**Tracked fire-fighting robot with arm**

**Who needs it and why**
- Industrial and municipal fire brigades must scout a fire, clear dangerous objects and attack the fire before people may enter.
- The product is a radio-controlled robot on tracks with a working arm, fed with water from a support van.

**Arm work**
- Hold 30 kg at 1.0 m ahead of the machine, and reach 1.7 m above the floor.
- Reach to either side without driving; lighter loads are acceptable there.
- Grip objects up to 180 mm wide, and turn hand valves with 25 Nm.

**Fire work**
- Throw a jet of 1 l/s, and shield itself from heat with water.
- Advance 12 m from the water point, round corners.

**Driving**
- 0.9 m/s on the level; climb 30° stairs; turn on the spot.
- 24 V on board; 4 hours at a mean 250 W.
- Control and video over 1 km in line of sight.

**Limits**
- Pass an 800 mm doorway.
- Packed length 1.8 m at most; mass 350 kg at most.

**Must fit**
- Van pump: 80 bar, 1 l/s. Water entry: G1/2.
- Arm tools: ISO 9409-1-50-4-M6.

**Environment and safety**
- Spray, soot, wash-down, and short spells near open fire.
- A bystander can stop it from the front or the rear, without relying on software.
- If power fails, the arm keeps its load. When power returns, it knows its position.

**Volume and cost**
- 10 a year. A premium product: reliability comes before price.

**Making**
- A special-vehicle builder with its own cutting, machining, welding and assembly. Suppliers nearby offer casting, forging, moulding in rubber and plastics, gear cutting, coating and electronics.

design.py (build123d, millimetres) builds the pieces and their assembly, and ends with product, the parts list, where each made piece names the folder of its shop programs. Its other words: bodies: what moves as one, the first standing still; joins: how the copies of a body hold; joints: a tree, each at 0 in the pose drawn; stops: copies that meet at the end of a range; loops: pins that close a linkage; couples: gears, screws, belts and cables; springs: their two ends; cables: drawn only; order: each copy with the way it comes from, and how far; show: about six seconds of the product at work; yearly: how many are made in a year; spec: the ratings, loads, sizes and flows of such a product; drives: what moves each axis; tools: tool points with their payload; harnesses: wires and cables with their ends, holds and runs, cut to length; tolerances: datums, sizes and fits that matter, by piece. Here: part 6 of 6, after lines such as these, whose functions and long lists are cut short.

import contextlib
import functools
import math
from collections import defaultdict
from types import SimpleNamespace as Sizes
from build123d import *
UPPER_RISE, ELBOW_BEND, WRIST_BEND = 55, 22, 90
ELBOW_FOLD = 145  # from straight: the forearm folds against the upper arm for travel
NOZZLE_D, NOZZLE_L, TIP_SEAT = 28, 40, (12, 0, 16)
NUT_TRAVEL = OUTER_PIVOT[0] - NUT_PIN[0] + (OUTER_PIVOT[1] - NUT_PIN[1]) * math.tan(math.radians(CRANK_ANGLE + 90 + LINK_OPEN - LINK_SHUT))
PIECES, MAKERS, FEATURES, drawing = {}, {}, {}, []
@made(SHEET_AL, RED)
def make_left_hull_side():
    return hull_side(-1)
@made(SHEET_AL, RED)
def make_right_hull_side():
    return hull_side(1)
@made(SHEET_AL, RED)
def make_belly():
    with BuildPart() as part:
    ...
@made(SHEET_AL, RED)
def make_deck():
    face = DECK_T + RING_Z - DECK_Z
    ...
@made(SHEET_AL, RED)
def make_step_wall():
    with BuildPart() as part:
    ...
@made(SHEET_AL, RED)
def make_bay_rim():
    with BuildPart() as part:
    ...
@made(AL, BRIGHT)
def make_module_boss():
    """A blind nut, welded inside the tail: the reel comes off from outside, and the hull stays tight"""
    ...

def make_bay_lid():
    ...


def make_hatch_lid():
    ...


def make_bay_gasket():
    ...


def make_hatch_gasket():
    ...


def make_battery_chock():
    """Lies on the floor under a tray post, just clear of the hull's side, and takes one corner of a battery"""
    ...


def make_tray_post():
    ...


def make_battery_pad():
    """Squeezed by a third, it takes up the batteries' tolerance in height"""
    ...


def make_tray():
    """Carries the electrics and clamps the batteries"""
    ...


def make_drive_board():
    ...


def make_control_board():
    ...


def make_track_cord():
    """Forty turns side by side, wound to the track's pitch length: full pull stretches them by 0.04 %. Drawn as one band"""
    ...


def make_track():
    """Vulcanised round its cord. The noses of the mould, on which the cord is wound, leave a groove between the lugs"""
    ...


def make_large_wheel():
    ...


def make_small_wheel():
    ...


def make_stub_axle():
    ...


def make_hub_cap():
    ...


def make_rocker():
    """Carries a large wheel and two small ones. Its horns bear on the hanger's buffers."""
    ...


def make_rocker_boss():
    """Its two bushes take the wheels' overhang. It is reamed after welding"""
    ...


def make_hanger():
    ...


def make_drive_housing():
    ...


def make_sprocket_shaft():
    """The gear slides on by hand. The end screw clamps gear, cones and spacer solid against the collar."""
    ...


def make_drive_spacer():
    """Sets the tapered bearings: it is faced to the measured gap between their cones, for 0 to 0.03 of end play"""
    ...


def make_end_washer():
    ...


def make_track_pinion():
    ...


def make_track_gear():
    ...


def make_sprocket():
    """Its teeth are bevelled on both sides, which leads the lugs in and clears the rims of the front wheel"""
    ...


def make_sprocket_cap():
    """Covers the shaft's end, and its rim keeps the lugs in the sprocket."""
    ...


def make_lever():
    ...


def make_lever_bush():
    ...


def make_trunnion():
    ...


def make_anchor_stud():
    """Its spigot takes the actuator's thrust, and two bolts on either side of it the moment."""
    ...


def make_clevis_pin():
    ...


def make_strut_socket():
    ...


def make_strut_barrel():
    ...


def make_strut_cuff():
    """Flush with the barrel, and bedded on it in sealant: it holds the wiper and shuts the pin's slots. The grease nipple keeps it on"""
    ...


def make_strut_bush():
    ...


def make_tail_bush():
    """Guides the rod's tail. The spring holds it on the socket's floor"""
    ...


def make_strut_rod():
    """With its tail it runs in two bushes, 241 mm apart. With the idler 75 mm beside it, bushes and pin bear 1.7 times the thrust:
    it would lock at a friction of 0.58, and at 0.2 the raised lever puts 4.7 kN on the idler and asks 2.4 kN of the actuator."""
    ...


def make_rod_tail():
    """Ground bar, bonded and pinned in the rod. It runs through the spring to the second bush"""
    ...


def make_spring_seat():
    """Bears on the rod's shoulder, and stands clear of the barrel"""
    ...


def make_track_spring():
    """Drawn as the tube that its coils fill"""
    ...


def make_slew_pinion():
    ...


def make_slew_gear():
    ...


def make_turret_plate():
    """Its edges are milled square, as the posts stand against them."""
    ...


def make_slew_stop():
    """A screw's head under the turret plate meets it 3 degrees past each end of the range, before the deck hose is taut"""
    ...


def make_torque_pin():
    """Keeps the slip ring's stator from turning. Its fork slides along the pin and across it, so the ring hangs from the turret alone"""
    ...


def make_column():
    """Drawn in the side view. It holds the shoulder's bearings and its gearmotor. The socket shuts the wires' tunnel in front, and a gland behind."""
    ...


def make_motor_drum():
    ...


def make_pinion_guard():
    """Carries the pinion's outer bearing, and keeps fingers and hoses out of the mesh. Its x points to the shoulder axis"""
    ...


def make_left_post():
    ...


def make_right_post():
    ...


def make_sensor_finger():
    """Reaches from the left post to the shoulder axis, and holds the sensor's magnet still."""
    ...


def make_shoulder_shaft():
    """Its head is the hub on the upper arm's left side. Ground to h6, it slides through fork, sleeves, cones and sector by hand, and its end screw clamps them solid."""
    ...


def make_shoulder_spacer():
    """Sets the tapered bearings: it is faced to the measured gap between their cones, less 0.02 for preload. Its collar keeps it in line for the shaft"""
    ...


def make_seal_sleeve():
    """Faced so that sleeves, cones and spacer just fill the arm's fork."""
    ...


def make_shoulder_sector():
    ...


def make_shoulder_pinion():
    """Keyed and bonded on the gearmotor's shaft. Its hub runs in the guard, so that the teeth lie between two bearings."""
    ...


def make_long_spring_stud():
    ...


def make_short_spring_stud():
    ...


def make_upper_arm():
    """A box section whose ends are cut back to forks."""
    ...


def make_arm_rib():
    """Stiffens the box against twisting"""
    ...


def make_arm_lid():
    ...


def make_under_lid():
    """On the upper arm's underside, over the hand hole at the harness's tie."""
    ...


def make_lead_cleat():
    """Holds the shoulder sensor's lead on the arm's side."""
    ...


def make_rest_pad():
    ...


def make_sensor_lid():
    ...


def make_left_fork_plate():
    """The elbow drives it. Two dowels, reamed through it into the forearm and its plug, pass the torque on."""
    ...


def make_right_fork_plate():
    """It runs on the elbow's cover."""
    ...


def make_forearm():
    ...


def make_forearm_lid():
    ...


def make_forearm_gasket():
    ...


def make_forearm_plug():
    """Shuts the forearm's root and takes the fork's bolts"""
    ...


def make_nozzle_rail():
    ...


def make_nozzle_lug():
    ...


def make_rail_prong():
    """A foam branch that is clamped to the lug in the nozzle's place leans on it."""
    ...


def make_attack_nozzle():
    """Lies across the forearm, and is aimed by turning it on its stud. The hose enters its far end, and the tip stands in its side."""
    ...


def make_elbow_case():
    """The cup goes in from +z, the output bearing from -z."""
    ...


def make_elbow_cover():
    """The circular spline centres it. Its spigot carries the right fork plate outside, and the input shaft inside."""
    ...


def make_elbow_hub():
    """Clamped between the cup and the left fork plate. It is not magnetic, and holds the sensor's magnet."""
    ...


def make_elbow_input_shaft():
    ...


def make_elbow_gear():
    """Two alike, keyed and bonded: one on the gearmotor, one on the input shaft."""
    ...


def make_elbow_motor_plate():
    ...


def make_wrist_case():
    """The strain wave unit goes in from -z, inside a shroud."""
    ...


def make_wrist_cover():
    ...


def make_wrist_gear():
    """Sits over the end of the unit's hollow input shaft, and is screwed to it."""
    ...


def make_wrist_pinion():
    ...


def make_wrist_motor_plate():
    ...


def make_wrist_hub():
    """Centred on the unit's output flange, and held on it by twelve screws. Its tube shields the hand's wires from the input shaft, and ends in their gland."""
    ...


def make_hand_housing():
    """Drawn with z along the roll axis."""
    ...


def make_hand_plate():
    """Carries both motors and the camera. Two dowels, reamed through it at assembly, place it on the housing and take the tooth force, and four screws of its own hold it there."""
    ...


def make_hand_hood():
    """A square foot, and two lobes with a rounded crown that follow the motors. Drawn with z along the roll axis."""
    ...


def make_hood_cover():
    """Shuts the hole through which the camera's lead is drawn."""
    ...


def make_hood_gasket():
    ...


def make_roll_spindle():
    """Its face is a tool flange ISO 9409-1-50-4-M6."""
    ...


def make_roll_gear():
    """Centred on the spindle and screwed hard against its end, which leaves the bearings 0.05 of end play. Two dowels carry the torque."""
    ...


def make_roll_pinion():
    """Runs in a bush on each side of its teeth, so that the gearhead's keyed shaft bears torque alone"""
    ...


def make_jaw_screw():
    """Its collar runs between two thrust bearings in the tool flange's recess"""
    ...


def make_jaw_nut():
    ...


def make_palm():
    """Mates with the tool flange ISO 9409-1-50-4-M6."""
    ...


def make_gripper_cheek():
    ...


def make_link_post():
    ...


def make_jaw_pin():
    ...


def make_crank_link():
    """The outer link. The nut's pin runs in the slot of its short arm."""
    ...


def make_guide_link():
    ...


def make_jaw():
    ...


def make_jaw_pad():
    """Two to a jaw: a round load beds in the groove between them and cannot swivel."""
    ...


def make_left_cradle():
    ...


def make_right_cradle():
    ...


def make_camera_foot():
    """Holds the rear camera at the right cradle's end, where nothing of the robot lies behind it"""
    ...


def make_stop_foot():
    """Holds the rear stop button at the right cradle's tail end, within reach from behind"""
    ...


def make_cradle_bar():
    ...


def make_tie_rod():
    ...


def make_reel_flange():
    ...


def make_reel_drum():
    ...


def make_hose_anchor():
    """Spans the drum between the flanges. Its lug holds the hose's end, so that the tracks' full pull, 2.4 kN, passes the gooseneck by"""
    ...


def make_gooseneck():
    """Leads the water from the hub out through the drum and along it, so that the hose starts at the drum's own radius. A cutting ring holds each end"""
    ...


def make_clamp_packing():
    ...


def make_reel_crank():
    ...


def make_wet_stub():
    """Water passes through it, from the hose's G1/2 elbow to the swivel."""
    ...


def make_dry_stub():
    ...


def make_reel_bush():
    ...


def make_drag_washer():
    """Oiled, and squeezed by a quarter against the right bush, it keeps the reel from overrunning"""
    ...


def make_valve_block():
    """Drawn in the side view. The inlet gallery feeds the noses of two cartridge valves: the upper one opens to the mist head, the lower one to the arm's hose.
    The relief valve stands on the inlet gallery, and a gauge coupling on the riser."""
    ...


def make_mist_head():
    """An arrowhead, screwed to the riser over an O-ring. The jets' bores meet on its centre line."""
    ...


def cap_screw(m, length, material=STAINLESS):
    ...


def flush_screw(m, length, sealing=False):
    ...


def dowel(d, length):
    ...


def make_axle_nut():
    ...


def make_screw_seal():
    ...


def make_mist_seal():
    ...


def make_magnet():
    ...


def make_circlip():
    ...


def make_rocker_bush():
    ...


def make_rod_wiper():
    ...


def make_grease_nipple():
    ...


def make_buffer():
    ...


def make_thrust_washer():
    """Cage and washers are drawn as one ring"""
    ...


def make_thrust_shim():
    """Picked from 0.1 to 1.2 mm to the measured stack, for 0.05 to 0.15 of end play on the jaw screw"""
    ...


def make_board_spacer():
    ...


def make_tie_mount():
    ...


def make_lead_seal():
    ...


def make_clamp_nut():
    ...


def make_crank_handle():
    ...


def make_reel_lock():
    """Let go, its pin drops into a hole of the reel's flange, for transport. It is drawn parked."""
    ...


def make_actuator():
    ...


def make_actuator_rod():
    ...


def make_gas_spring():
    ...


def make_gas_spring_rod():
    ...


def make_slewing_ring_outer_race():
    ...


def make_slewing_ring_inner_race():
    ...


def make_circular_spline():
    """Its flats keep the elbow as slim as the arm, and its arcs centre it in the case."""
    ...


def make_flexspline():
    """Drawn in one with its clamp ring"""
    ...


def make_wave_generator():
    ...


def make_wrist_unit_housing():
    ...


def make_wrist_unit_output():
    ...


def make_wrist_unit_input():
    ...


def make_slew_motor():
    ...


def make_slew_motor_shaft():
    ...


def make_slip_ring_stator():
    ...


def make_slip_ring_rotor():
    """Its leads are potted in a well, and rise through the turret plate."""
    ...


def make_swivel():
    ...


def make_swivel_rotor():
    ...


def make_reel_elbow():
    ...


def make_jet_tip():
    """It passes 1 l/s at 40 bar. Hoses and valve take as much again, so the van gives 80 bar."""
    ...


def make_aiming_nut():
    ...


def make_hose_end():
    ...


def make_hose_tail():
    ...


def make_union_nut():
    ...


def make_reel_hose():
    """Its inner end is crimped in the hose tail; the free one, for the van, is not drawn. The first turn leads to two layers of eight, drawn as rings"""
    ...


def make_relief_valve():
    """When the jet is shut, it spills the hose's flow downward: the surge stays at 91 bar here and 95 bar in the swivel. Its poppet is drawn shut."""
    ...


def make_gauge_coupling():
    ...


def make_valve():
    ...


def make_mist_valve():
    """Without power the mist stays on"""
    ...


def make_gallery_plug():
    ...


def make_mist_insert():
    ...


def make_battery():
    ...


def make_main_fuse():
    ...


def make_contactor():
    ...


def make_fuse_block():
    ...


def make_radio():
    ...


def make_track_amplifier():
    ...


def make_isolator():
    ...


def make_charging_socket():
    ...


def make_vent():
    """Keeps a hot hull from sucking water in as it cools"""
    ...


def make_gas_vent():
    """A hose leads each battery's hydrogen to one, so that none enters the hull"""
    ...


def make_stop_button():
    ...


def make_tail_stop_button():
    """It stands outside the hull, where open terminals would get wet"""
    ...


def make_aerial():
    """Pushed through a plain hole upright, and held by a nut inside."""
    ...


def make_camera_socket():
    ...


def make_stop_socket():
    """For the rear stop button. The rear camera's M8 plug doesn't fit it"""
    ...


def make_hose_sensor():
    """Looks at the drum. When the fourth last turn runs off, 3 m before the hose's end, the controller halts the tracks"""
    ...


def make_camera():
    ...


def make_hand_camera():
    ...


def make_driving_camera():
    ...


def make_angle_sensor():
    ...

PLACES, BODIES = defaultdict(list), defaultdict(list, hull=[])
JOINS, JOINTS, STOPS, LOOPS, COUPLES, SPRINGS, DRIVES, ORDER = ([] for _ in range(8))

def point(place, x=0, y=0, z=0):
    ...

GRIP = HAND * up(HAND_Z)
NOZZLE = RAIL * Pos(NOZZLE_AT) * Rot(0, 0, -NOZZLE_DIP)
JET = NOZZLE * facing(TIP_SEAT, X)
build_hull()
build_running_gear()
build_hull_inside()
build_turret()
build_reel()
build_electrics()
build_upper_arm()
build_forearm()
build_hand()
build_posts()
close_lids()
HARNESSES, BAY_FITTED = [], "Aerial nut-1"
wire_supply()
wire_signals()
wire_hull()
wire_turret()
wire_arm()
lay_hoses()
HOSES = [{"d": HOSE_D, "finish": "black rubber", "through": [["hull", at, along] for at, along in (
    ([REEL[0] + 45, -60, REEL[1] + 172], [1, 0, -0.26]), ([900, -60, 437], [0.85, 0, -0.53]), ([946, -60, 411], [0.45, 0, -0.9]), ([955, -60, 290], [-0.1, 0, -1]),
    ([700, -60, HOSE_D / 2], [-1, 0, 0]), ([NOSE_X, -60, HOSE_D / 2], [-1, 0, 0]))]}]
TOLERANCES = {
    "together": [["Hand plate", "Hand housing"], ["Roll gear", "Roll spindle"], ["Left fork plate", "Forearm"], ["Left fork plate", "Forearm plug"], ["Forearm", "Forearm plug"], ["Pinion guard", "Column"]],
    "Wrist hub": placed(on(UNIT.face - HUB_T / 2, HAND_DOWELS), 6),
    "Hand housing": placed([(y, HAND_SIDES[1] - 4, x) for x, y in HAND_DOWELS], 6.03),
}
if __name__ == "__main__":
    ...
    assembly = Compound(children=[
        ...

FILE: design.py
        *[place * MAKERS["Track motor"]() for place in PLACES["Track motor"]],  # Track motor
        *[place * MAKERS["Track motor shaft"]() for place in PLACES["Track motor shaft"]],  # Track motor shaft
        *[place * MAKERS["Countersunk screw M6x20"]() for place in PLACES["Countersunk screw M6x20"]],  # Countersunk screw M6x20
        *[place * make_track_pinion() for place in PLACES["Track pinion"]],  # Track pinion
        *[place * MAKERS["Dowel 6x20"]() for place in PLACES["Dowel 6x20"]],  # Dowel 6x20
        *[place * make_drive_housing() for place in PLACES["Drive housing"]],  # Drive housing
        *[place * MAKERS["Bearing 30206 inner ring"]() for place in PLACES["Bearing 30206 inner ring"]],  # Bearing 30206 inner ring
        *[place * MAKERS["Bearing 30206 outer ring"]() for place in PLACES["Bearing 30206 outer ring"]],  # Bearing 30206 outer ring
        *[place * MAKERS["Lip seal 40x62"]() for place in PLACES["Lip seal 40x62"]],  # Lip seal 40x62
        *[place * make_sprocket_shaft() for place in PLACES["Sprocket shaft"]],  # Sprocket shaft
        *[place * make_drive_spacer() for place in PLACES["Drive spacer"]],  # Drive spacer
        *[place * MAKERS["Key 8x7x18"]() for place in PLACES["Key 8x7x18"]],  # Key 8x7x18
        *[place * MAKERS["Key 8x7x22"]() for place in PLACES["Key 8x7x22"]],  # Key 8x7x22
        *[place * make_track_gear() for place in PLACES["Track gear"]],  # Track gear
        *[place * make_end_washer() for place in PLACES["End washer"]],  # End washer
        *[place * MAKERS["Countersunk screw M8x20"]() for place in PLACES["Countersunk screw M8x20"]],  # Countersunk screw M8x20
        *[place * MAKERS["Cap screw M8x40"]() for place in PLACES["Cap screw M8x40"]],  # Cap screw M8x40
        *[place * make_sprocket() for place in PLACES["Sprocket"]],  # Sprocket
        *[place * make_sprocket_cap() for place in PLACES["Sprocket cap"]],  # Sprocket cap
        *[place * MAKERS["Cap screw M6x25"]() for place in PLACES["Cap screw M6x25"]],  # Cap screw M6x25
        *[place * make_trunnion() for place in PLACES["Trunnion"]],  # Trunnion
        *[place * MAKERS["Sealing button screw M8x20"]() for place in PLACES["Sealing button screw M8x20"]],  # Sealing button screw M8x20
        *[place * make_lever() for place in PLACES["Lever"]],  # Lever
        *[place * make_strut_socket() for place in PLACES["Strut socket"]],  # Strut socket
        *[place * make_strut_barrel() for place in PLACES["Strut barrel"]],  # Strut barrel
        *[place * make_lever_bush() for place in PLACES["Lever bush"]],  # Lever bush
        *[place * make_tail_bush() for place in PLACES["Tail bush"]],  # Tail bush
        *[place * make_track_spring() for place in PLACES["Track spring"]],  # Track spring
        *[place * make_spring_seat() for place in PLACES["Spring seat"]],  # Spring seat
        *[place * make_strut_bush() for place in PLACES["Strut bush"]],  # Strut bush
        *[place * make_strut_rod() for place in PLACES["Strut rod"]],  # Strut rod
        *[place * make_rod_tail() for place in PLACES["Rod tail"]],  # Rod tail
        *[place * MAKERS["Hard pin 8x55"]() for place in PLACES["Hard pin 8x55"]],  # Hard pin 8x55
        *[place * make_strut_cuff() for place in PLACES["Strut cuff"]],  # Strut cuff
        *[place * make_rod_wiper() for place in PLACES["Rod wiper"]],  # Rod wiper
        *[place * make_grease_nipple() for place in PLACES["Grease nipple"]],  # Grease nipple
        *[place * make_anchor_stud() for place in PLACES["Anchor stud"]],  # Anchor stud
        *[place * MAKERS["Sealing button screw M10x25"]() for place in PLACES["Sealing button screw M10x25"]],  # Sealing button screw M10x25
        *[place * MAKERS["Gland M12 for 5 mm"]() for place in PLACES["Gland M12 for 5 mm"]],  # Gland M12 for 5 mm
        *[place * make_actuator() for place in PLACES["Actuator"]],  # Actuator
        *[place * make_actuator_rod() for place in PLACES["Actuator rod"]],  # Actuator rod
        *[place * MAKERS["E-clip 12"]() for place in PLACES["E-clip 12"]],  # E-clip 12
        *[place * make_clevis_pin() for place in PLACES["Clevis pin"]],  # Clevis pin
        *[place * make_stub_axle() for place in PLACES["Stub axle"]],  # Stub axle
        *[place * make_axle_nut() for place in PLACES["Axle nut"]],  # Axle nut
        *[place * make_small_wheel() for place in PLACES["Small wheel"]],  # Small wheel
        *[place * MAKERS["Bearing 6204 inner ring"]() for place in PLACES["Bearing 6204 inner ring"]],  # Bearing 6204 inner ring
        *[place * MAKERS["Bearing 6204 outer ring"]() for place in PLACES["Bearing 6204 outer ring"]],  # Bearing 6204 outer ring
        *[place * make_circlip() for place in PLACES["Circlip"]],  # Circlip
        *[place * make_hub_cap() for place in PLACES["Hub cap"]],  # Hub cap
        *[place * MAKERS["Countersunk screw M8x35"]() for place in PLACES["Countersunk screw M8x35"]],  # Countersunk screw M8x35
        *[place * make_large_wheel() for place in PLACES["Large wheel"]],  # Large wheel
        *[place * make_hanger() for place in PLACES["Hanger"]],  # Hanger
        *[place * make_buffer() for place in PLACES["Buffer"]],  # Buffer
        *[place * make_rocker() for place in PLACES["Rocker"]],  # Rocker
        *[place * make_rocker_boss() for place in PLACES["Rocker boss"]],  # Rocker boss
        *[place * make_rocker_bush() for place in PLACES["Rocker bush"]],  # Rocker bush
        *[place * MAKERS["Hard pin 16x65"]() for place in PLACES["Hard pin 16x65"]],  # Hard pin 16x65
        *[place * make_track_cord() for place in PLACES["Track cord"]],  # Track cord
        *[place * make_track() for place in PLACES["Track"]],  # Track
        *[place * make_track_amplifier() for place in PLACES["Track amplifier"]],  # Track amplifier
        *[place * MAKERS["Sealing countersunk screw M5x16"]() for place in PLACES["Sealing countersunk screw M5x16"]],  # Sealing countersunk screw M5x16
        *[place * make_tie_mount() for place in PLACES["Tie mount"]],  # Tie mount
        *[place * make_slew_motor() for place in PLACES["Slew motor"]],  # Slew motor
        *[place * make_slew_motor_shaft() for place in PLACES["Slew motor shaft"]],  # Slew motor shaft
        *[place * make_slew_pinion() for place in PLACES["Slew pinion"]],  # Slew pinion
        *[place * MAKERS["Sealing countersunk screw M6x16"]() for place in PLACES["Sealing countersunk screw M6x16"]],  # Sealing countersunk screw M6x16
        *[place * make_charging_socket() for place in PLACES["Charging socket"]],  # Charging socket
        *[place * make_vent() for place in PLACES["Vent"]],  # Vent
        *[place * make_gas_vent() for place in PLACES["Gas vent"]],  # Gas vent
        *[place * make_camera_socket() for place in PLACES["Camera socket"]],  # Camera socket
        *[place * make_stop_socket() for place in PLACES["Stop socket"]],  # Stop socket
        *[place * make_hose_sensor() for place in PLACES["Hose sensor"]],  # Hose sensor
        *[place * make_torque_pin() for place in PLACES["Torque pin"]],  # Torque pin
        *[place * make_slew_stop() for place in PLACES["Slew stop"]],  # Slew stop
        *[place * make_turret_plate() for place in PLACES["Turret plate"]],  # Turret plate
        *[place * make_slip_ring_stator() for place in PLACES["Slip ring stator"]],  # Slip ring stator
        *[place * make_slip_ring_rotor() for place in PLACES["Slip ring rotor"]],  # Slip ring rotor
        *[place * MAKERS["Cap screw M4x12"]() for place in PLACES["Cap screw M4x12"]],  # Cap screw M4x12
        *[place * make_column() for place in PLACES["Column"]],  # Column
        *[place * MAKERS["Countersunk screw M10x35"]() for place in PLACES["Countersunk screw M10x35"]],  # Countersunk screw M10x35
        *[place * MAKERS["Cap screw M8x12"]() for place in PLACES["Cap screw M8x12"]],  # Cap screw M8x12
        *[place * MAKERS["Round socket 37 ways"]() for place in PLACES["Round socket 37 ways"]],  # Round socket 37 ways
        *[place * MAKERS["Button screw M3x8"]() for place in PLACES["Button screw M3x8"]],  # Button screw M3x8
        *[place * make_slewing_ring_outer_race() for place in PLACES["Slewing ring outer race"]],  # Slewing ring outer race
        *[place * make_slewing_ring_inner_race() for place in PLACES["Slewing ring inner race"]],  # Slewing ring inner race
        *[place * make_slew_gear() for place in PLACES["Slew gear"]],  # Slew gear
        *[place * MAKERS["Cap screw M8x80"]() for place in PLACES["Cap screw M8x80"]],  # Cap screw M8x80
        *[place * MAKERS["Cap screw M8x25"]() for place in PLACES["Cap screw M8x25"]],  # Cap screw M8x25
        *[place * make_driving_camera() for place in PLACES["Driving camera"]],  # Driving camera
        *[place * MAKERS["Shoulder motor"]() for place in PLACES["Shoulder motor"]],  # Shoulder motor
        *[place * MAKERS["Shoulder motor shaft"]() for place in PLACES["Shoulder motor shaft"]],  # Shoulder motor shaft
        *[place * make_shoulder_pinion() for place in PLACES["Shoulder pinion"]],  # Shoulder pinion
        *[place * MAKERS["Dowel 6x16"]() for place in PLACES["Dowel 6x16"]],  # Dowel 6x16
        *[place * make_motor_drum() for place in PLACES["Motor drum"]],  # Motor drum
        *[place * MAKERS["Long gland M12 for 5 mm"]() for place in PLACES["Long gland M12 for 5 mm"]],  # Long gland M12 for 5 mm
        *[place * MAKERS["Bearing 30208 inner ring"]() for place in PLACES["Bearing 30208 inner ring"]],  # Bearing 30208 inner ring
        *[place * MAKERS["Bearing 30208 outer ring"]() for place in PLACES["Bearing 30208 outer ring"]],  # Bearing 30208 outer ring
        *[place * MAKERS["Lip seal 50x80"]() for place in PLACES["Lip seal 50x80"]],  # Lip seal 50x80
        *[place * make_seal_sleeve() for place in PLACES["Seal sleeve"]],  # Seal sleeve
        *[place * make_shoulder_spacer() for place in PLACES["Shoulder spacer"]],  # Shoulder spacer
        *[place * make_reel_flange() for place in PLACES["Reel flange"]],  # Reel flange
        *[place * make_wet_stub() for place in PLACES["Wet stub"]],  # Wet stub
        *[place * MAKERS["Button screw M6x10"]() for place in PLACES["Button screw M6x10"]],  # Button screw M6x10
        *[place * make_reel_elbow() for place in PLACES["Reel elbow"]],  # Reel elbow
        *[place * make_clamp_packing() for place in PLACES["Clamp packing"]],  # Clamp packing
        *[place * MAKERS["Pipe clamp 16"]() for place in PLACES["Pipe clamp 16"]],  # Pipe clamp 16
        *[place * MAKERS["Cap screw M6x45"]() for place in PLACES["Cap screw M6x45"]],  # Cap screw M6x45
        *[place * make_clamp_nut() for place in PLACES["Clamp nut"]],  # Clamp nut
        *[place * make_gooseneck() for place in PLACES["Gooseneck"]],  # Gooseneck
        *[place * make_union_nut() for place in PLACES["Union nut"]],  # Union nut
        *[place * make_hose_anchor() for place in PLACES["Hose anchor"]],  # Hose anchor
        *[place * make_hose_tail() for place in PLACES["Hose tail"]],  # Hose tail
        *[place * MAKERS["Bulkhead nut"]() for place in PLACES["Bulkhead nut"]],  # Bulkhead nut
        *[place * make_tie_rod() for place in PLACES["Tie rod"]],  # Tie rod
        *[place * make_reel_drum() for place in PLACES["Reel drum"]],  # Reel drum
        *[place * MAKERS["Button screw M8x20"]() for place in PLACES["Button screw M8x20"]],  # Button screw M8x20
        *[place * MAKERS["Button screw M6x16"]() for place in PLACES["Button screw M6x16"]],  # Button screw M6x16
        *[place * make_dry_stub() for place in PLACES["Dry stub"]],  # Dry stub
        *[place * make_reel_hose() for place in PLACES["Reel hose"]],  # Reel hose
        *[place * make_left_cradle() for place in PLACES["Left cradle"]],  # Left cradle
        *[place * make_reel_bush() for place in PLACES["Reel bush"]],  # Reel bush
        *[place * make_cradle_bar() for place in PLACES["Cradle bar"]],  # Cradle bar
        *[place * make_right_cradle() for place in PLACES["Right cradle"]],  # Right cradle
        *[place * MAKERS["Countersunk screw M5x14"]() for place in PLACES["Countersunk screw M5x14"]],  # Countersunk screw M5x14
        *[place * make_camera_foot() for place in PLACES["Camera foot"]],  # Camera foot
        *[place * make_stop_foot() for place in PLACES["Stop foot"]],  # Stop foot
        *[place * make_tail_stop_button() for place in PLACES["Tail stop button"]],  # Tail stop button
        *[place * MAKERS["Cap screw M5x35"]() for place in PLACES["Cap screw M5x35"]],  # Cap screw M5x35
        *[place * make_camera() for place in PLACES["Camera"]],  # Camera
        *[place * make_drag_washer() for place in PLACES["Drag washer"]],  # Drag washer
        *[place * make_reel_crank() for place in PLACES["Reel crank"]],  # Reel crank
        *[place * make_crank_handle() for place in PLACES["Crank handle"]],  # Crank handle
        *[place * make_reel_lock() for place in PLACES["Reel lock"]],  # Reel lock
        *[place * make_swivel() for place in PLACES["Swivel"]],  # Swivel
        *[place * make_swivel_rotor() for place in PLACES["Swivel rotor"]],  # Swivel rotor
        *[place * MAKERS["Button screw M5x16"]() for place in PLACES["Button screw M5x16"]],  # Button screw M5x16
        *[place * MAKERS["Cap screw M10x25"]() for place in PLACES["Cap screw M10x25"]],  # Cap screw M10x25
        *[place * make_battery_chock() for place in PLACES["Battery chock"]],  # Battery chock
        *[place * make_isolator() for place in PLACES["Isolator"]],  # Isolator
        *[place * make_tray_post() for place in PLACES["Tray post"]],  # Tray post
        *[place * MAKERS["Sealing countersunk screw M6x25"]() for place in PLACES["Sealing countersunk screw M6x25"]],  # Sealing countersunk screw M6x25
        *[place * make_battery() for place in PLACES["Battery"]],  # Battery
        *[place * make_tray() for place in PLACES["Tray"]],  # Tray
        *[place * make_battery_pad() for place in PLACES["Battery pad"]],  # Battery pad
        *[place * make_board_spacer() for place in PLACES["Board spacer"]],  # Board spacer
        *[place * make_drive_board() for place in PLACES["Drive board"]],  # Drive board
        *[place * MAKERS["Button screw M3x6"]() for place in PLACES["Button screw M3x6"]],  # Button screw M3x6
        *[place * make_control_board() for place in PLACES["Control board"]],  # Control board
        *[place * make_main_fuse() for place in PLACES["Main fuse"]],  # Main fuse
        *[place * MAKERS["Button screw M4x8"]() for place in PLACES["Button screw M4x8"]],  # Button screw M4x8
        *[place * make_contactor() for place in PLACES["Contactor"]],  # Contactor
        *[place * make_fuse_block() for place in PLACES["Fuse block"]],  # Fuse block
        *[place * make_radio() for place in PLACES["Radio"]],  # Radio
        *[place * make_aerial() for place in PLACES["Aerial"]],  # Aerial
        *[place * MAKERS["Aerial nut"]() for place in PLACES["Aerial nut"]],  # Aerial nut
        *[place * make_upper_arm() for place in PLACES["Upper arm"]],  # Upper arm
        *[place * make_arm_rib() for place in PLACES["Arm rib"]],  # Arm rib
        *[place * MAKERS["Gland M20 for 9.5 mm"]() for place in PLACES["Gland M20 for 9.5 mm"]],  # Gland M20 for 9.5 mm
        *[place * MAKERS["Gland M16 for 8.5 mm"]() for place in PLACES["Gland M16 for 8.5 mm"]],  # Gland M16 for 8.5 mm
        *[place * make_lead_seal() for place in PLACES["Lead seal"]],  # Lead seal
        *[place * make_shoulder_shaft() for place in PLACES["Shoulder shaft"]],  # Shoulder shaft
        *[place * make_shoulder_sector() for place in PLACES["Shoulder sector"]],  # Shoulder sector
        *[place * MAKERS["Bearing 6907 inner ring"]() for place in PLACES["Bearing 6907 inner ring"]],  # Bearing 6907 inner ring
        *[place * MAKERS["Bearing 6907 outer ring"]() for place in PLACES["Bearing 6907 outer ring"]],  # Bearing 6907 outer ring
        *[place * make_pinion_guard() for place in PLACES["Pinion guard"]],  # Pinion guard
        *[place * MAKERS["Cap screw M8x70"]() for place in PLACES["Cap screw M8x70"]],  # Cap screw M8x70
        *[place * make_angle_sensor() for place in PLACES["Angle sensor"]],  # Angle sensor
        *[place * make_elbow_case() for place in PLACES["Elbow case"]],  # Elbow case
        *[place * MAKERS["Bearing 6814 inner ring"]() for place in PLACES["Bearing 6814 inner ring"]],  # Bearing 6814 inner ring
        *[place * MAKERS["Bearing 6814 outer ring"]() for place in PLACES["Bearing 6814 outer ring"]],  # Bearing 6814 outer ring
        *[place * make_elbow_hub() for place in PLACES["Elbow hub"]],  # Elbow hub
        *[place * make_magnet() for place in PLACES["Magnet"]],  # Magnet
        *[place * make_left_fork_plate() for place in PLACES["Left fork plate"]],  # Left fork plate
        *[place * make_circular_spline() for place in PLACES["Circular spline"]],  # Circular spline
        *[place * make_flexspline() for place in PLACES["Flexspline"]],  # Flexspline
        *[place * MAKERS["Cap screw M10x30"]() for place in PLACES["Cap screw M10x30"]],  # Cap screw M10x30
        *[place * make_elbow_input_shaft() for place in PLACES["Elbow input shaft"]],  # Elbow input shaft
        *[place * MAKERS["Key 5x5x28"]() for place in PLACES["Key 5x5x28"]],  # Key 5x5x28
        *[place * make_wave_generator() for place in PLACES["Wave generator"]],  # Wave generator
        *[place * make_elbow_gear() for place in PLACES["Elbow gear"]],  # Elbow gear
        *[place * MAKERS["Bearing 6000 inner ring"]() for place in PLACES["Bearing 6000 inner ring"]],  # Bearing 6000 inner ring
        *[place * MAKERS["Bearing 6000 outer ring"]() for place in PLACES["Bearing 6000 outer ring"]],  # Bearing 6000 outer ring
        *[place * MAKERS["Elbow motor"]() for place in PLACES["Elbow motor"]],  # Elbow motor
        *[place * MAKERS["Elbow motor shaft"]() for place in PLACES["Elbow motor shaft"]],  # Elbow motor shaft
        *[place * make_elbow_motor_plate() for place in PLACES["Elbow motor plate"]],  # Elbow motor plate
        *[place * MAKERS["Countersunk screw M5x16"]() for place in PLACES["Countersunk screw M5x16"]],  # Countersunk screw M5x16
        *[place * MAKERS["Countersunk screw M4x12"]() for place in PLACES["Countersunk screw M4x12"]],  # Countersunk screw M4x12
        *[place * make_elbow_cover() for place in PLACES["Elbow cover"]],  # Elbow cover
        *[place * MAKERS["Countersunk screw M6x45"]() for place in PLACES["Countersunk screw M6x45"]],  # Countersunk screw M6x45
        *[place * MAKERS["Countersunk screw M4x40"]() for place in PLACES["Countersunk screw M4x40"]],  # Countersunk screw M4x40
        *[place * MAKERS["Bearing 6810 inner ring"]() for place in PLACES["Bearing 6810 inner ring"]],  # Bearing 6810 inner ring
        *[place * MAKERS["Bearing 6810 outer ring"]() for place in PLACES["Bearing 6810 outer ring"]],  # Bearing 6810 outer ring
        *[place * make_right_fork_plate() for place in PLACES["Right fork plate"]],  # Right fork plate
        *[place * make_sensor_lid() for place in PLACES["Sensor lid"]],  # Sensor lid
        *[place * MAKERS["Button screw M4x20"]() for place in PLACES["Button screw M4x20"]],  # Button screw M4x20
        *[place * make_forearm() for place in PLACES["Forearm"]],  # Forearm
        *[place * make_forearm_plug() for place in PLACES["Forearm plug"]],  # Forearm plug
        *[place * MAKERS["Countersunk screw M8x30"]() for place in PLACES["Countersunk screw M8x30"]],  # Countersunk screw M8x30
        *[place * MAKERS["Gland M16 for 3 mm"]() for place in PLACES["Gland M16 for 3 mm"]],  # Gland M16 for 3 mm
        *[place * make_wrist_case() for place in PLACES["Wrist case"]],  # Wrist case
        *[place * make_wrist_unit_housing() for place in PLACES["Wrist unit housing"]],  # Wrist unit housing
        *[place * make_wrist_unit_output() for place in PLACES["Wrist unit output"]],  # Wrist unit output
        *[place * make_wrist_unit_input() for place in PLACES["Wrist unit input"]],  # Wrist unit input
        *[place * MAKERS["Cap screw M4x30"]() for place in PLACES["Cap screw M4x30"]],  # Cap screw M4x30
        *[place * make_wrist_gear() for place in PLACES["Wrist gear"]],  # Wrist gear
        *[place * MAKERS["Button screw M3x10"]() for place in PLACES["Button screw M3x10"]],  # Button screw M3x10
        *[place * MAKERS["Wrist motor"]() for place in PLACES["Wrist motor"]],  # Wrist motor
        *[place * MAKERS["Wrist motor shaft"]() for place in PLACES["Wrist motor shaft"]],  # Wrist motor shaft
        *[place * make_wrist_motor_plate() for place in PLACES["Wrist motor plate"]],  # Wrist motor plate
        *[place * MAKERS["Countersunk screw M4x16"]() for place in PLACES["Countersunk screw M4x16"]],  # Countersunk screw M4x16
        *[place * make_wrist_pinion() for place in PLACES["Wrist pinion"]],  # Wrist pinion
        *[place * make_wrist_cover() for place in PLACES["Wrist cover"]],  # Wrist cover
        *[place * MAKERS["Countersunk screw M4x20"]() for place in PLACES["Countersunk screw M4x20"]],  # Countersunk screw M4x20
        *[place * MAKERS["Countersunk screw M4x30"]() for place in PLACES["Countersunk screw M4x30"]],  # Countersunk screw M4x30
        *[place * make_wrist_hub() for place in PLACES["Wrist hub"]],  # Wrist hub
        *[place * MAKERS["Lip seal 26x37"]() for place in PLACES["Lip seal 26x37"]],  # Lip seal 26x37
        *[place * MAKERS["Button screw M6x12"]() for place in PLACES["Button screw M6x12"]],  # Button screw M6x12
        *[place * MAKERS["Round socket 26 ways"]() for place in PLACES["Round socket 26 ways"]],  # Round socket 26 ways
        *[place * MAKERS["Round plug 37 ways"]() for place in PLACES["Round plug 37 ways"]],  # Round plug 37 ways
        *[place * MAKERS["Round plug 26 ways"]() for place in PLACES["Round plug 26 ways"]],  # Round plug 26 ways
        *[place * make_lead_cleat() for place in PLACES["Lead cleat"]],  # Lead cleat
        *[place * MAKERS["Button screw M5x12"]() for place in PLACES["Button screw M5x12"]],  # Button screw M5x12
        *[place * make_forearm_gasket() for place in PLACES["Forearm gasket"]],  # Forearm gasket
        *[place * make_forearm_lid() for place in PLACES["Forearm lid"]],  # Forearm lid
        *[place * MAKERS["Sealing button screw M4x10"]() for place in PLACES["Sealing button screw M4x10"]],  # Sealing button screw M4x10
        *[place * MAKERS["Round socket 17 ways"]() for place in PLACES["Round socket 17 ways"]],  # Round socket 17 ways
        *[place * MAKERS["Round plug 17 ways"]() for place in PLACES["Round plug 17 ways"]],  # Round plug 17 ways
        *[place * make_nozzle_rail() for place in PLACES["Nozzle rail"]],  # Nozzle rail
        *[place * make_nozzle_lug() for place in PLACES["Nozzle lug"]],  # Nozzle lug
        *[place * make_attack_nozzle() for place in PLACES["Attack nozzle"]],  # Attack nozzle
        *[place * MAKERS["Button screw M4x16"]() for place in PLACES["Button screw M4x16"]],  # Button screw M4x16
        *[place * MAKERS["Gland M16 for 6.5 mm"]() for place in PLACES["Gland M16 for 6.5 mm"]],  # Gland M16 for 6.5 mm
        *[place * make_hand_housing() for place in PLACES["Hand housing"]],  # Hand housing
        *[place * MAKERS["Bearing 6908 inner ring"]() for place in PLACES["Bearing 6908 inner ring"]],  # Bearing 6908 inner ring
        *[place * MAKERS["Bearing 6908 outer ring"]() for place in PLACES["Bearing 6908 outer ring"]],  # Bearing 6908 outer ring
        *[place * MAKERS["Collar bush 8"]() for place in PLACES["Collar bush 8"]],  # Collar bush 8
        *[place * MAKERS["Dowel 5x16"]() for place in PLACES["Dowel 5x16"]],  # Dowel 5x16
        *[place * make_roll_spindle() for place in PLACES["Roll spindle"]],  # Roll spindle
        *[place * make_roll_gear() for place in PLACES["Roll gear"]],  # Roll gear
        *[place * make_roll_pinion() for place in PLACES["Roll pinion"]],  # Roll pinion
        *[place * make_hand_plate() for place in PLACES["Hand plate"]],  # Hand plate
        *[place * MAKERS["Roll motor"]() for place in PLACES["Roll motor"]],  # Roll motor
        *[place * MAKERS["Roll motor shaft"]() for place in PLACES["Roll motor shaft"]],  # Roll motor shaft
        *[place * MAKERS["Countersunk screw M3x16"]() for place in PLACES["Countersunk screw M3x16"]],  # Countersunk screw M3x16
        *[place * MAKERS["Jaw motor"]() for place in PLACES["Jaw motor"]],  # Jaw motor
        *[place * MAKERS["Jaw motor shaft"]() for place in PLACES["Jaw motor shaft"]],  # Jaw motor shaft
        *[place * MAKERS["Collar bush 15"]() for place in PLACES["Collar bush 15"]],  # Collar bush 15
        *[place * MAKERS["Dowel 6x14"]() for place in PLACES["Dowel 6x14"]],  # Dowel 6x14
        *[place * make_thrust_washer() for place in PLACES["Thrust washer"]],  # Thrust washer
        *[place * make_jaw_screw() for place in PLACES["Jaw screw"]],  # Jaw screw
        *[place * make_screw_seal() for place in PLACES["Screw seal"]],  # Screw seal
        *[place * make_palm() for place in PLACES["Palm"]],  # Palm
        *[place * MAKERS["Cap screw M6x20"]() for place in PLACES["Cap screw M6x20"]],  # Cap screw M6x20
        *[place * make_jaw_nut() for place in PLACES["Jaw nut"]],  # Jaw nut
        *[place * MAKERS["Dowel 8x45"]() for place in PLACES["Dowel 8x45"]],  # Dowel 8x45
        *[place * make_jaw() for place in PLACES["Jaw"]],  # Jaw
        *[place * make_jaw_pad() for place in PLACES["Jaw pad"]],  # Jaw pad
        *[place * make_link_post() for place in PLACES["Link post"]],  # Link post
        *[place * make_crank_link() for place in PLACES["Crank link"]],  # Crank link
        *[place * make_guide_link() for place in PLACES["Guide link"]],  # Guide link
        *[place * make_jaw_pin() for place in PLACES["Jaw pin"]],  # Jaw pin
        *[place * MAKERS["E-clip 8"]() for place in PLACES["E-clip 8"]],  # E-clip 8
        *[place * make_gripper_cheek() for place in PLACES["Gripper cheek"]],  # Gripper cheek
        *[place * MAKERS["Cap screw M5x50"]() for place in PLACES["Cap screw M5x50"]],  # Cap screw M5x50
        *[place * make_hood_gasket() for place in PLACES["Hood gasket"]],  # Hood gasket
        *[place * make_hand_hood() for place in PLACES["Hand hood"]],  # Hand hood
        *[place * make_hood_cover() for place in PLACES["Hood cover"]],  # Hood cover
        *[place * make_long_spring_stud() for place in PLACES["Long spring stud"]],  # Long spring stud
        *[place * make_right_post() for place in PLACES["Right post"]],  # Right post
        *[place * make_short_spring_stud() for place in PLACES["Short spring stud"]],  # Short spring stud
        *[place * make_gas_spring() for place in PLACES["Gas spring"]],  # Gas spring
        *[place * make_gas_spring_rod() for place in PLACES["Gas spring rod"]],  # Gas spring rod
        *[place * make_left_post() for place in PLACES["Left post"]],  # Left post
        *[place * make_valve_block() for place in PLACES["Valve block"]],  # Valve block
        *[place * make_mist_valve() for place in PLACES["Mist valve"]],  # Mist valve
        *[place * make_valve() for place in PLACES["Valve"]],  # Valve
        *[place * make_hose_end() for place in PLACES["Hose end"]],  # Hose end
        *[place * make_relief_valve() for place in PLACES["Relief valve"]],  # Relief valve
        *[place * make_gauge_coupling() for place in PLACES["Gauge coupling"]],  # Gauge coupling
        *[place * make_gallery_plug() for place in PLACES["Gallery plug"]],  # Gallery plug
        *[place * make_mist_head() for place in PLACES["Mist head"]],  # Mist head
        *[place * make_mist_insert() for place in PLACES["Mist insert"]],  # Mist insert
        *[place * make_sensor_finger() for place in PLACES["Sensor finger"]],  # Sensor finger
        *[place * make_arm_lid() for place in PLACES["Arm lid"]],  # Arm lid
        *[place * MAKERS["Pipe clamp 14"]() for place in PLACES["Pipe clamp 14"]],  # Pipe clamp 14
        *[place * MAKERS["Cap screw M6x35"]() for place in PLACES["Cap screw M6x35"]],  # Cap screw M6x35
        *[place * make_under_lid() for place in PLACES["Under lid"]],  # Under lid
        *[place * make_rest_pad() for place in PLACES["Rest pad"]],  # Rest pad
        *[place * make_hatch_gasket() for place in PLACES["Hatch gasket"]],  # Hatch gasket
        *[place * make_hatch_lid() for place in PLACES["Hatch lid"]],  # Hatch lid
        *[place * make_stop_button() for place in PLACES["Stop button"]],  # Stop button
        *[place * MAKERS["Button nut"]() for place in PLACES["Button nut"]],  # Button nut
        *[place * MAKERS["Sealing button screw M6x14"]() for place in PLACES["Sealing button screw M6x14"]],  # Sealing button screw M6x14
        *[place * make_bay_gasket() for place in PLACES["Bay gasket"]],  # Bay gasket
        *[place * make_bay_lid() for place in PLACES["Bay lid"]],  # Bay lid
        *[place * make_rail_prong() for place in PLACES["Rail prong"]],  # Rail prong
        *[place * make_jet_tip() for place in PLACES["Jet tip"]],  # Jet tip
        *[place * make_aiming_nut() for place in PLACES["Aiming nut"]],  # Aiming nut
        *[place * make_hand_camera() for place in PLACES["Hand camera"]],  # Hand camera
        *[place * make_thrust_shim() for place in PLACES["Thrust shim"]],  # Thrust shim
        *[place * make_mist_seal() for place in PLACES["Mist seal"]],  # Mist seal
        *[place * dowel(8, 30)() for place in PLACES["Dowel 8x30"]],  # Dowel 8x30
        *[place * cap_screw(4, 50)() for place in PLACES["Cap screw M4x50"]],  # Cap screw M4x50
        *[place * flush_screw(5, 25)() for place in PLACES["Countersunk screw M5x25"]],  # Countersunk screw M5x25
    ])

product = {
    "name": "Tracked fire-fighting robot with arm",
    "yearly": 10,
    "pieces": PIECES,
    "bodies": dict(BODIES),
    "joins": JOINS,
    "joints": JOINTS,
    "stops": STOPS,
    "loops": LOOPS,
    "couples": COUPLES,
    "springs": SPRINGS,
    "tolerances": TOLERANCES,
    "drives": DRIVES,
    "tools": [{"on": "Palm-1", "at": point(GRIP, 310), "payload_kg": 30}],
    # Rails: 24 V from two 12 V 65 Ah batteries in series, through the 100 A fuse and the isolator.
    #   Logic, 24 V 3 A, ahead of the contactor: control board and radio; on fuses of their own, three cameras and the hose sensor (1 A), and the mist valve (1 A).
    #   Run, 24 V 0.9 A, from the logic rail through both stop buttons and the control board's relay: contactor coil, jet valve, and the fourth wire of the CAN line.
    #   Charging, 8 A, ahead of the contactor, with the isolator on: the socket in the step wall (10 A fuse).
    #   Drives, 24 V 90 A, behind the contactor: two track amplifiers (40 A fuses) and two drive boards (20 A fuses; each motor wire 10 A, brakes 2 A).
    #     An amplifier draws 35 A at most, which gives the rated torque up to 0.6 m/s. Each board senses the current of each axis, and limits it to
    #     that of its peak torque, 11.3 A at the most; the controller keeps both boards together to 16 A. Peak torques last for seconds, at half speed at most.
    #   5 V 1 A, from a converter on each board: its controller. A second one on the drive boards feeds the angle sensors, each through a 0.1 A fuse.
    # Track motors, 52 A a phase (68 A peak), with brakes, Hall sensors and encoders: Track amplifier-1 and -2, by the harnesses Track motor 1 and 2.
    # Lever actuators, 7 A, and slew motor, 5.4 A, with brake and sensors: Drive board-1 J2 to J4, by Hull.
    # Shoulder motor, 7.5 A, and brake: Drive board-1 J5, by Hull, the slip ring and Turret; its angle sensor by Arm feed and Upper arm.
    # Elbow 5.4 A, wrist 3.3 A and roll 1.7 A, with brakes, and jaws 3 A, all with sensors: Drive board-2 J2 to J5, by Hull, the slip ring and Arm feed,
    #   and on through a round plug pair at the column, at the elbow and at the wrist, by Upper arm, Forearm and Hand.
    # Valves and the turret's and hand's cameras: control board J6, by Hull, the slip ring, Turret and the arm's harnesses. Rear camera: J5. Hose sensor: J8.
    # Video runs in 75 ohm coax, and each angle signal in a screened cable.
    # The stop buttons lie in series: at the tail by J2, Stop loop and Cradle, on the hatch by J7 and Hull. Either takes Run away, and with no software the amplifiers and bridges
    #   lose their enable, all brakes set, the jet shuts and the contactor opens. No motor then feeds the bus, which suppressor diodes clamp. Cameras and mist stay on.
    "cables": HOSES,
    "harnesses": HARNESSES,
    "order": ORDER,
    "show": [
        {"move": {"left track": 220, "right track": 220, "reel": -140}, "seconds": 1.1},
        {"move": {"shoulder": -35, "elbow": -20, "wrist": 40, "jaws": NUT_TRAVEL}, "seconds": 1.4},
        {"move": {"jaws": 15}, "seconds": 0.6},
        {"move": {"turret": 90, "shoulder": 0, "wrist roll": 90}, "seconds": 1.4},
        {"move": {"turret": 0, "shoulder": 100, "elbow": ELBOW_BEND - ELBOW_FOLD, "wrist": WRIST_BEND, "wrist roll": 0}, "seconds": 1.8},  # folded for travel
    ],
    "spec": {
        "grams": 300000, "size": [None, 700, 1400], "volts": 24, "watts": 250, "run_hours": 4,  # 250 W is the mean over a sortie
        "mates": [["Wet stub-1", "G1/2"], ["Roll spindle-1", "PCD 50"]],
        "flows": [{"of": "water", "bar": 40, "in": point(NOZZLE, z=NOZZLE_L + 38), "out": point(JET, z=12), "bore": 4}],
    },
}
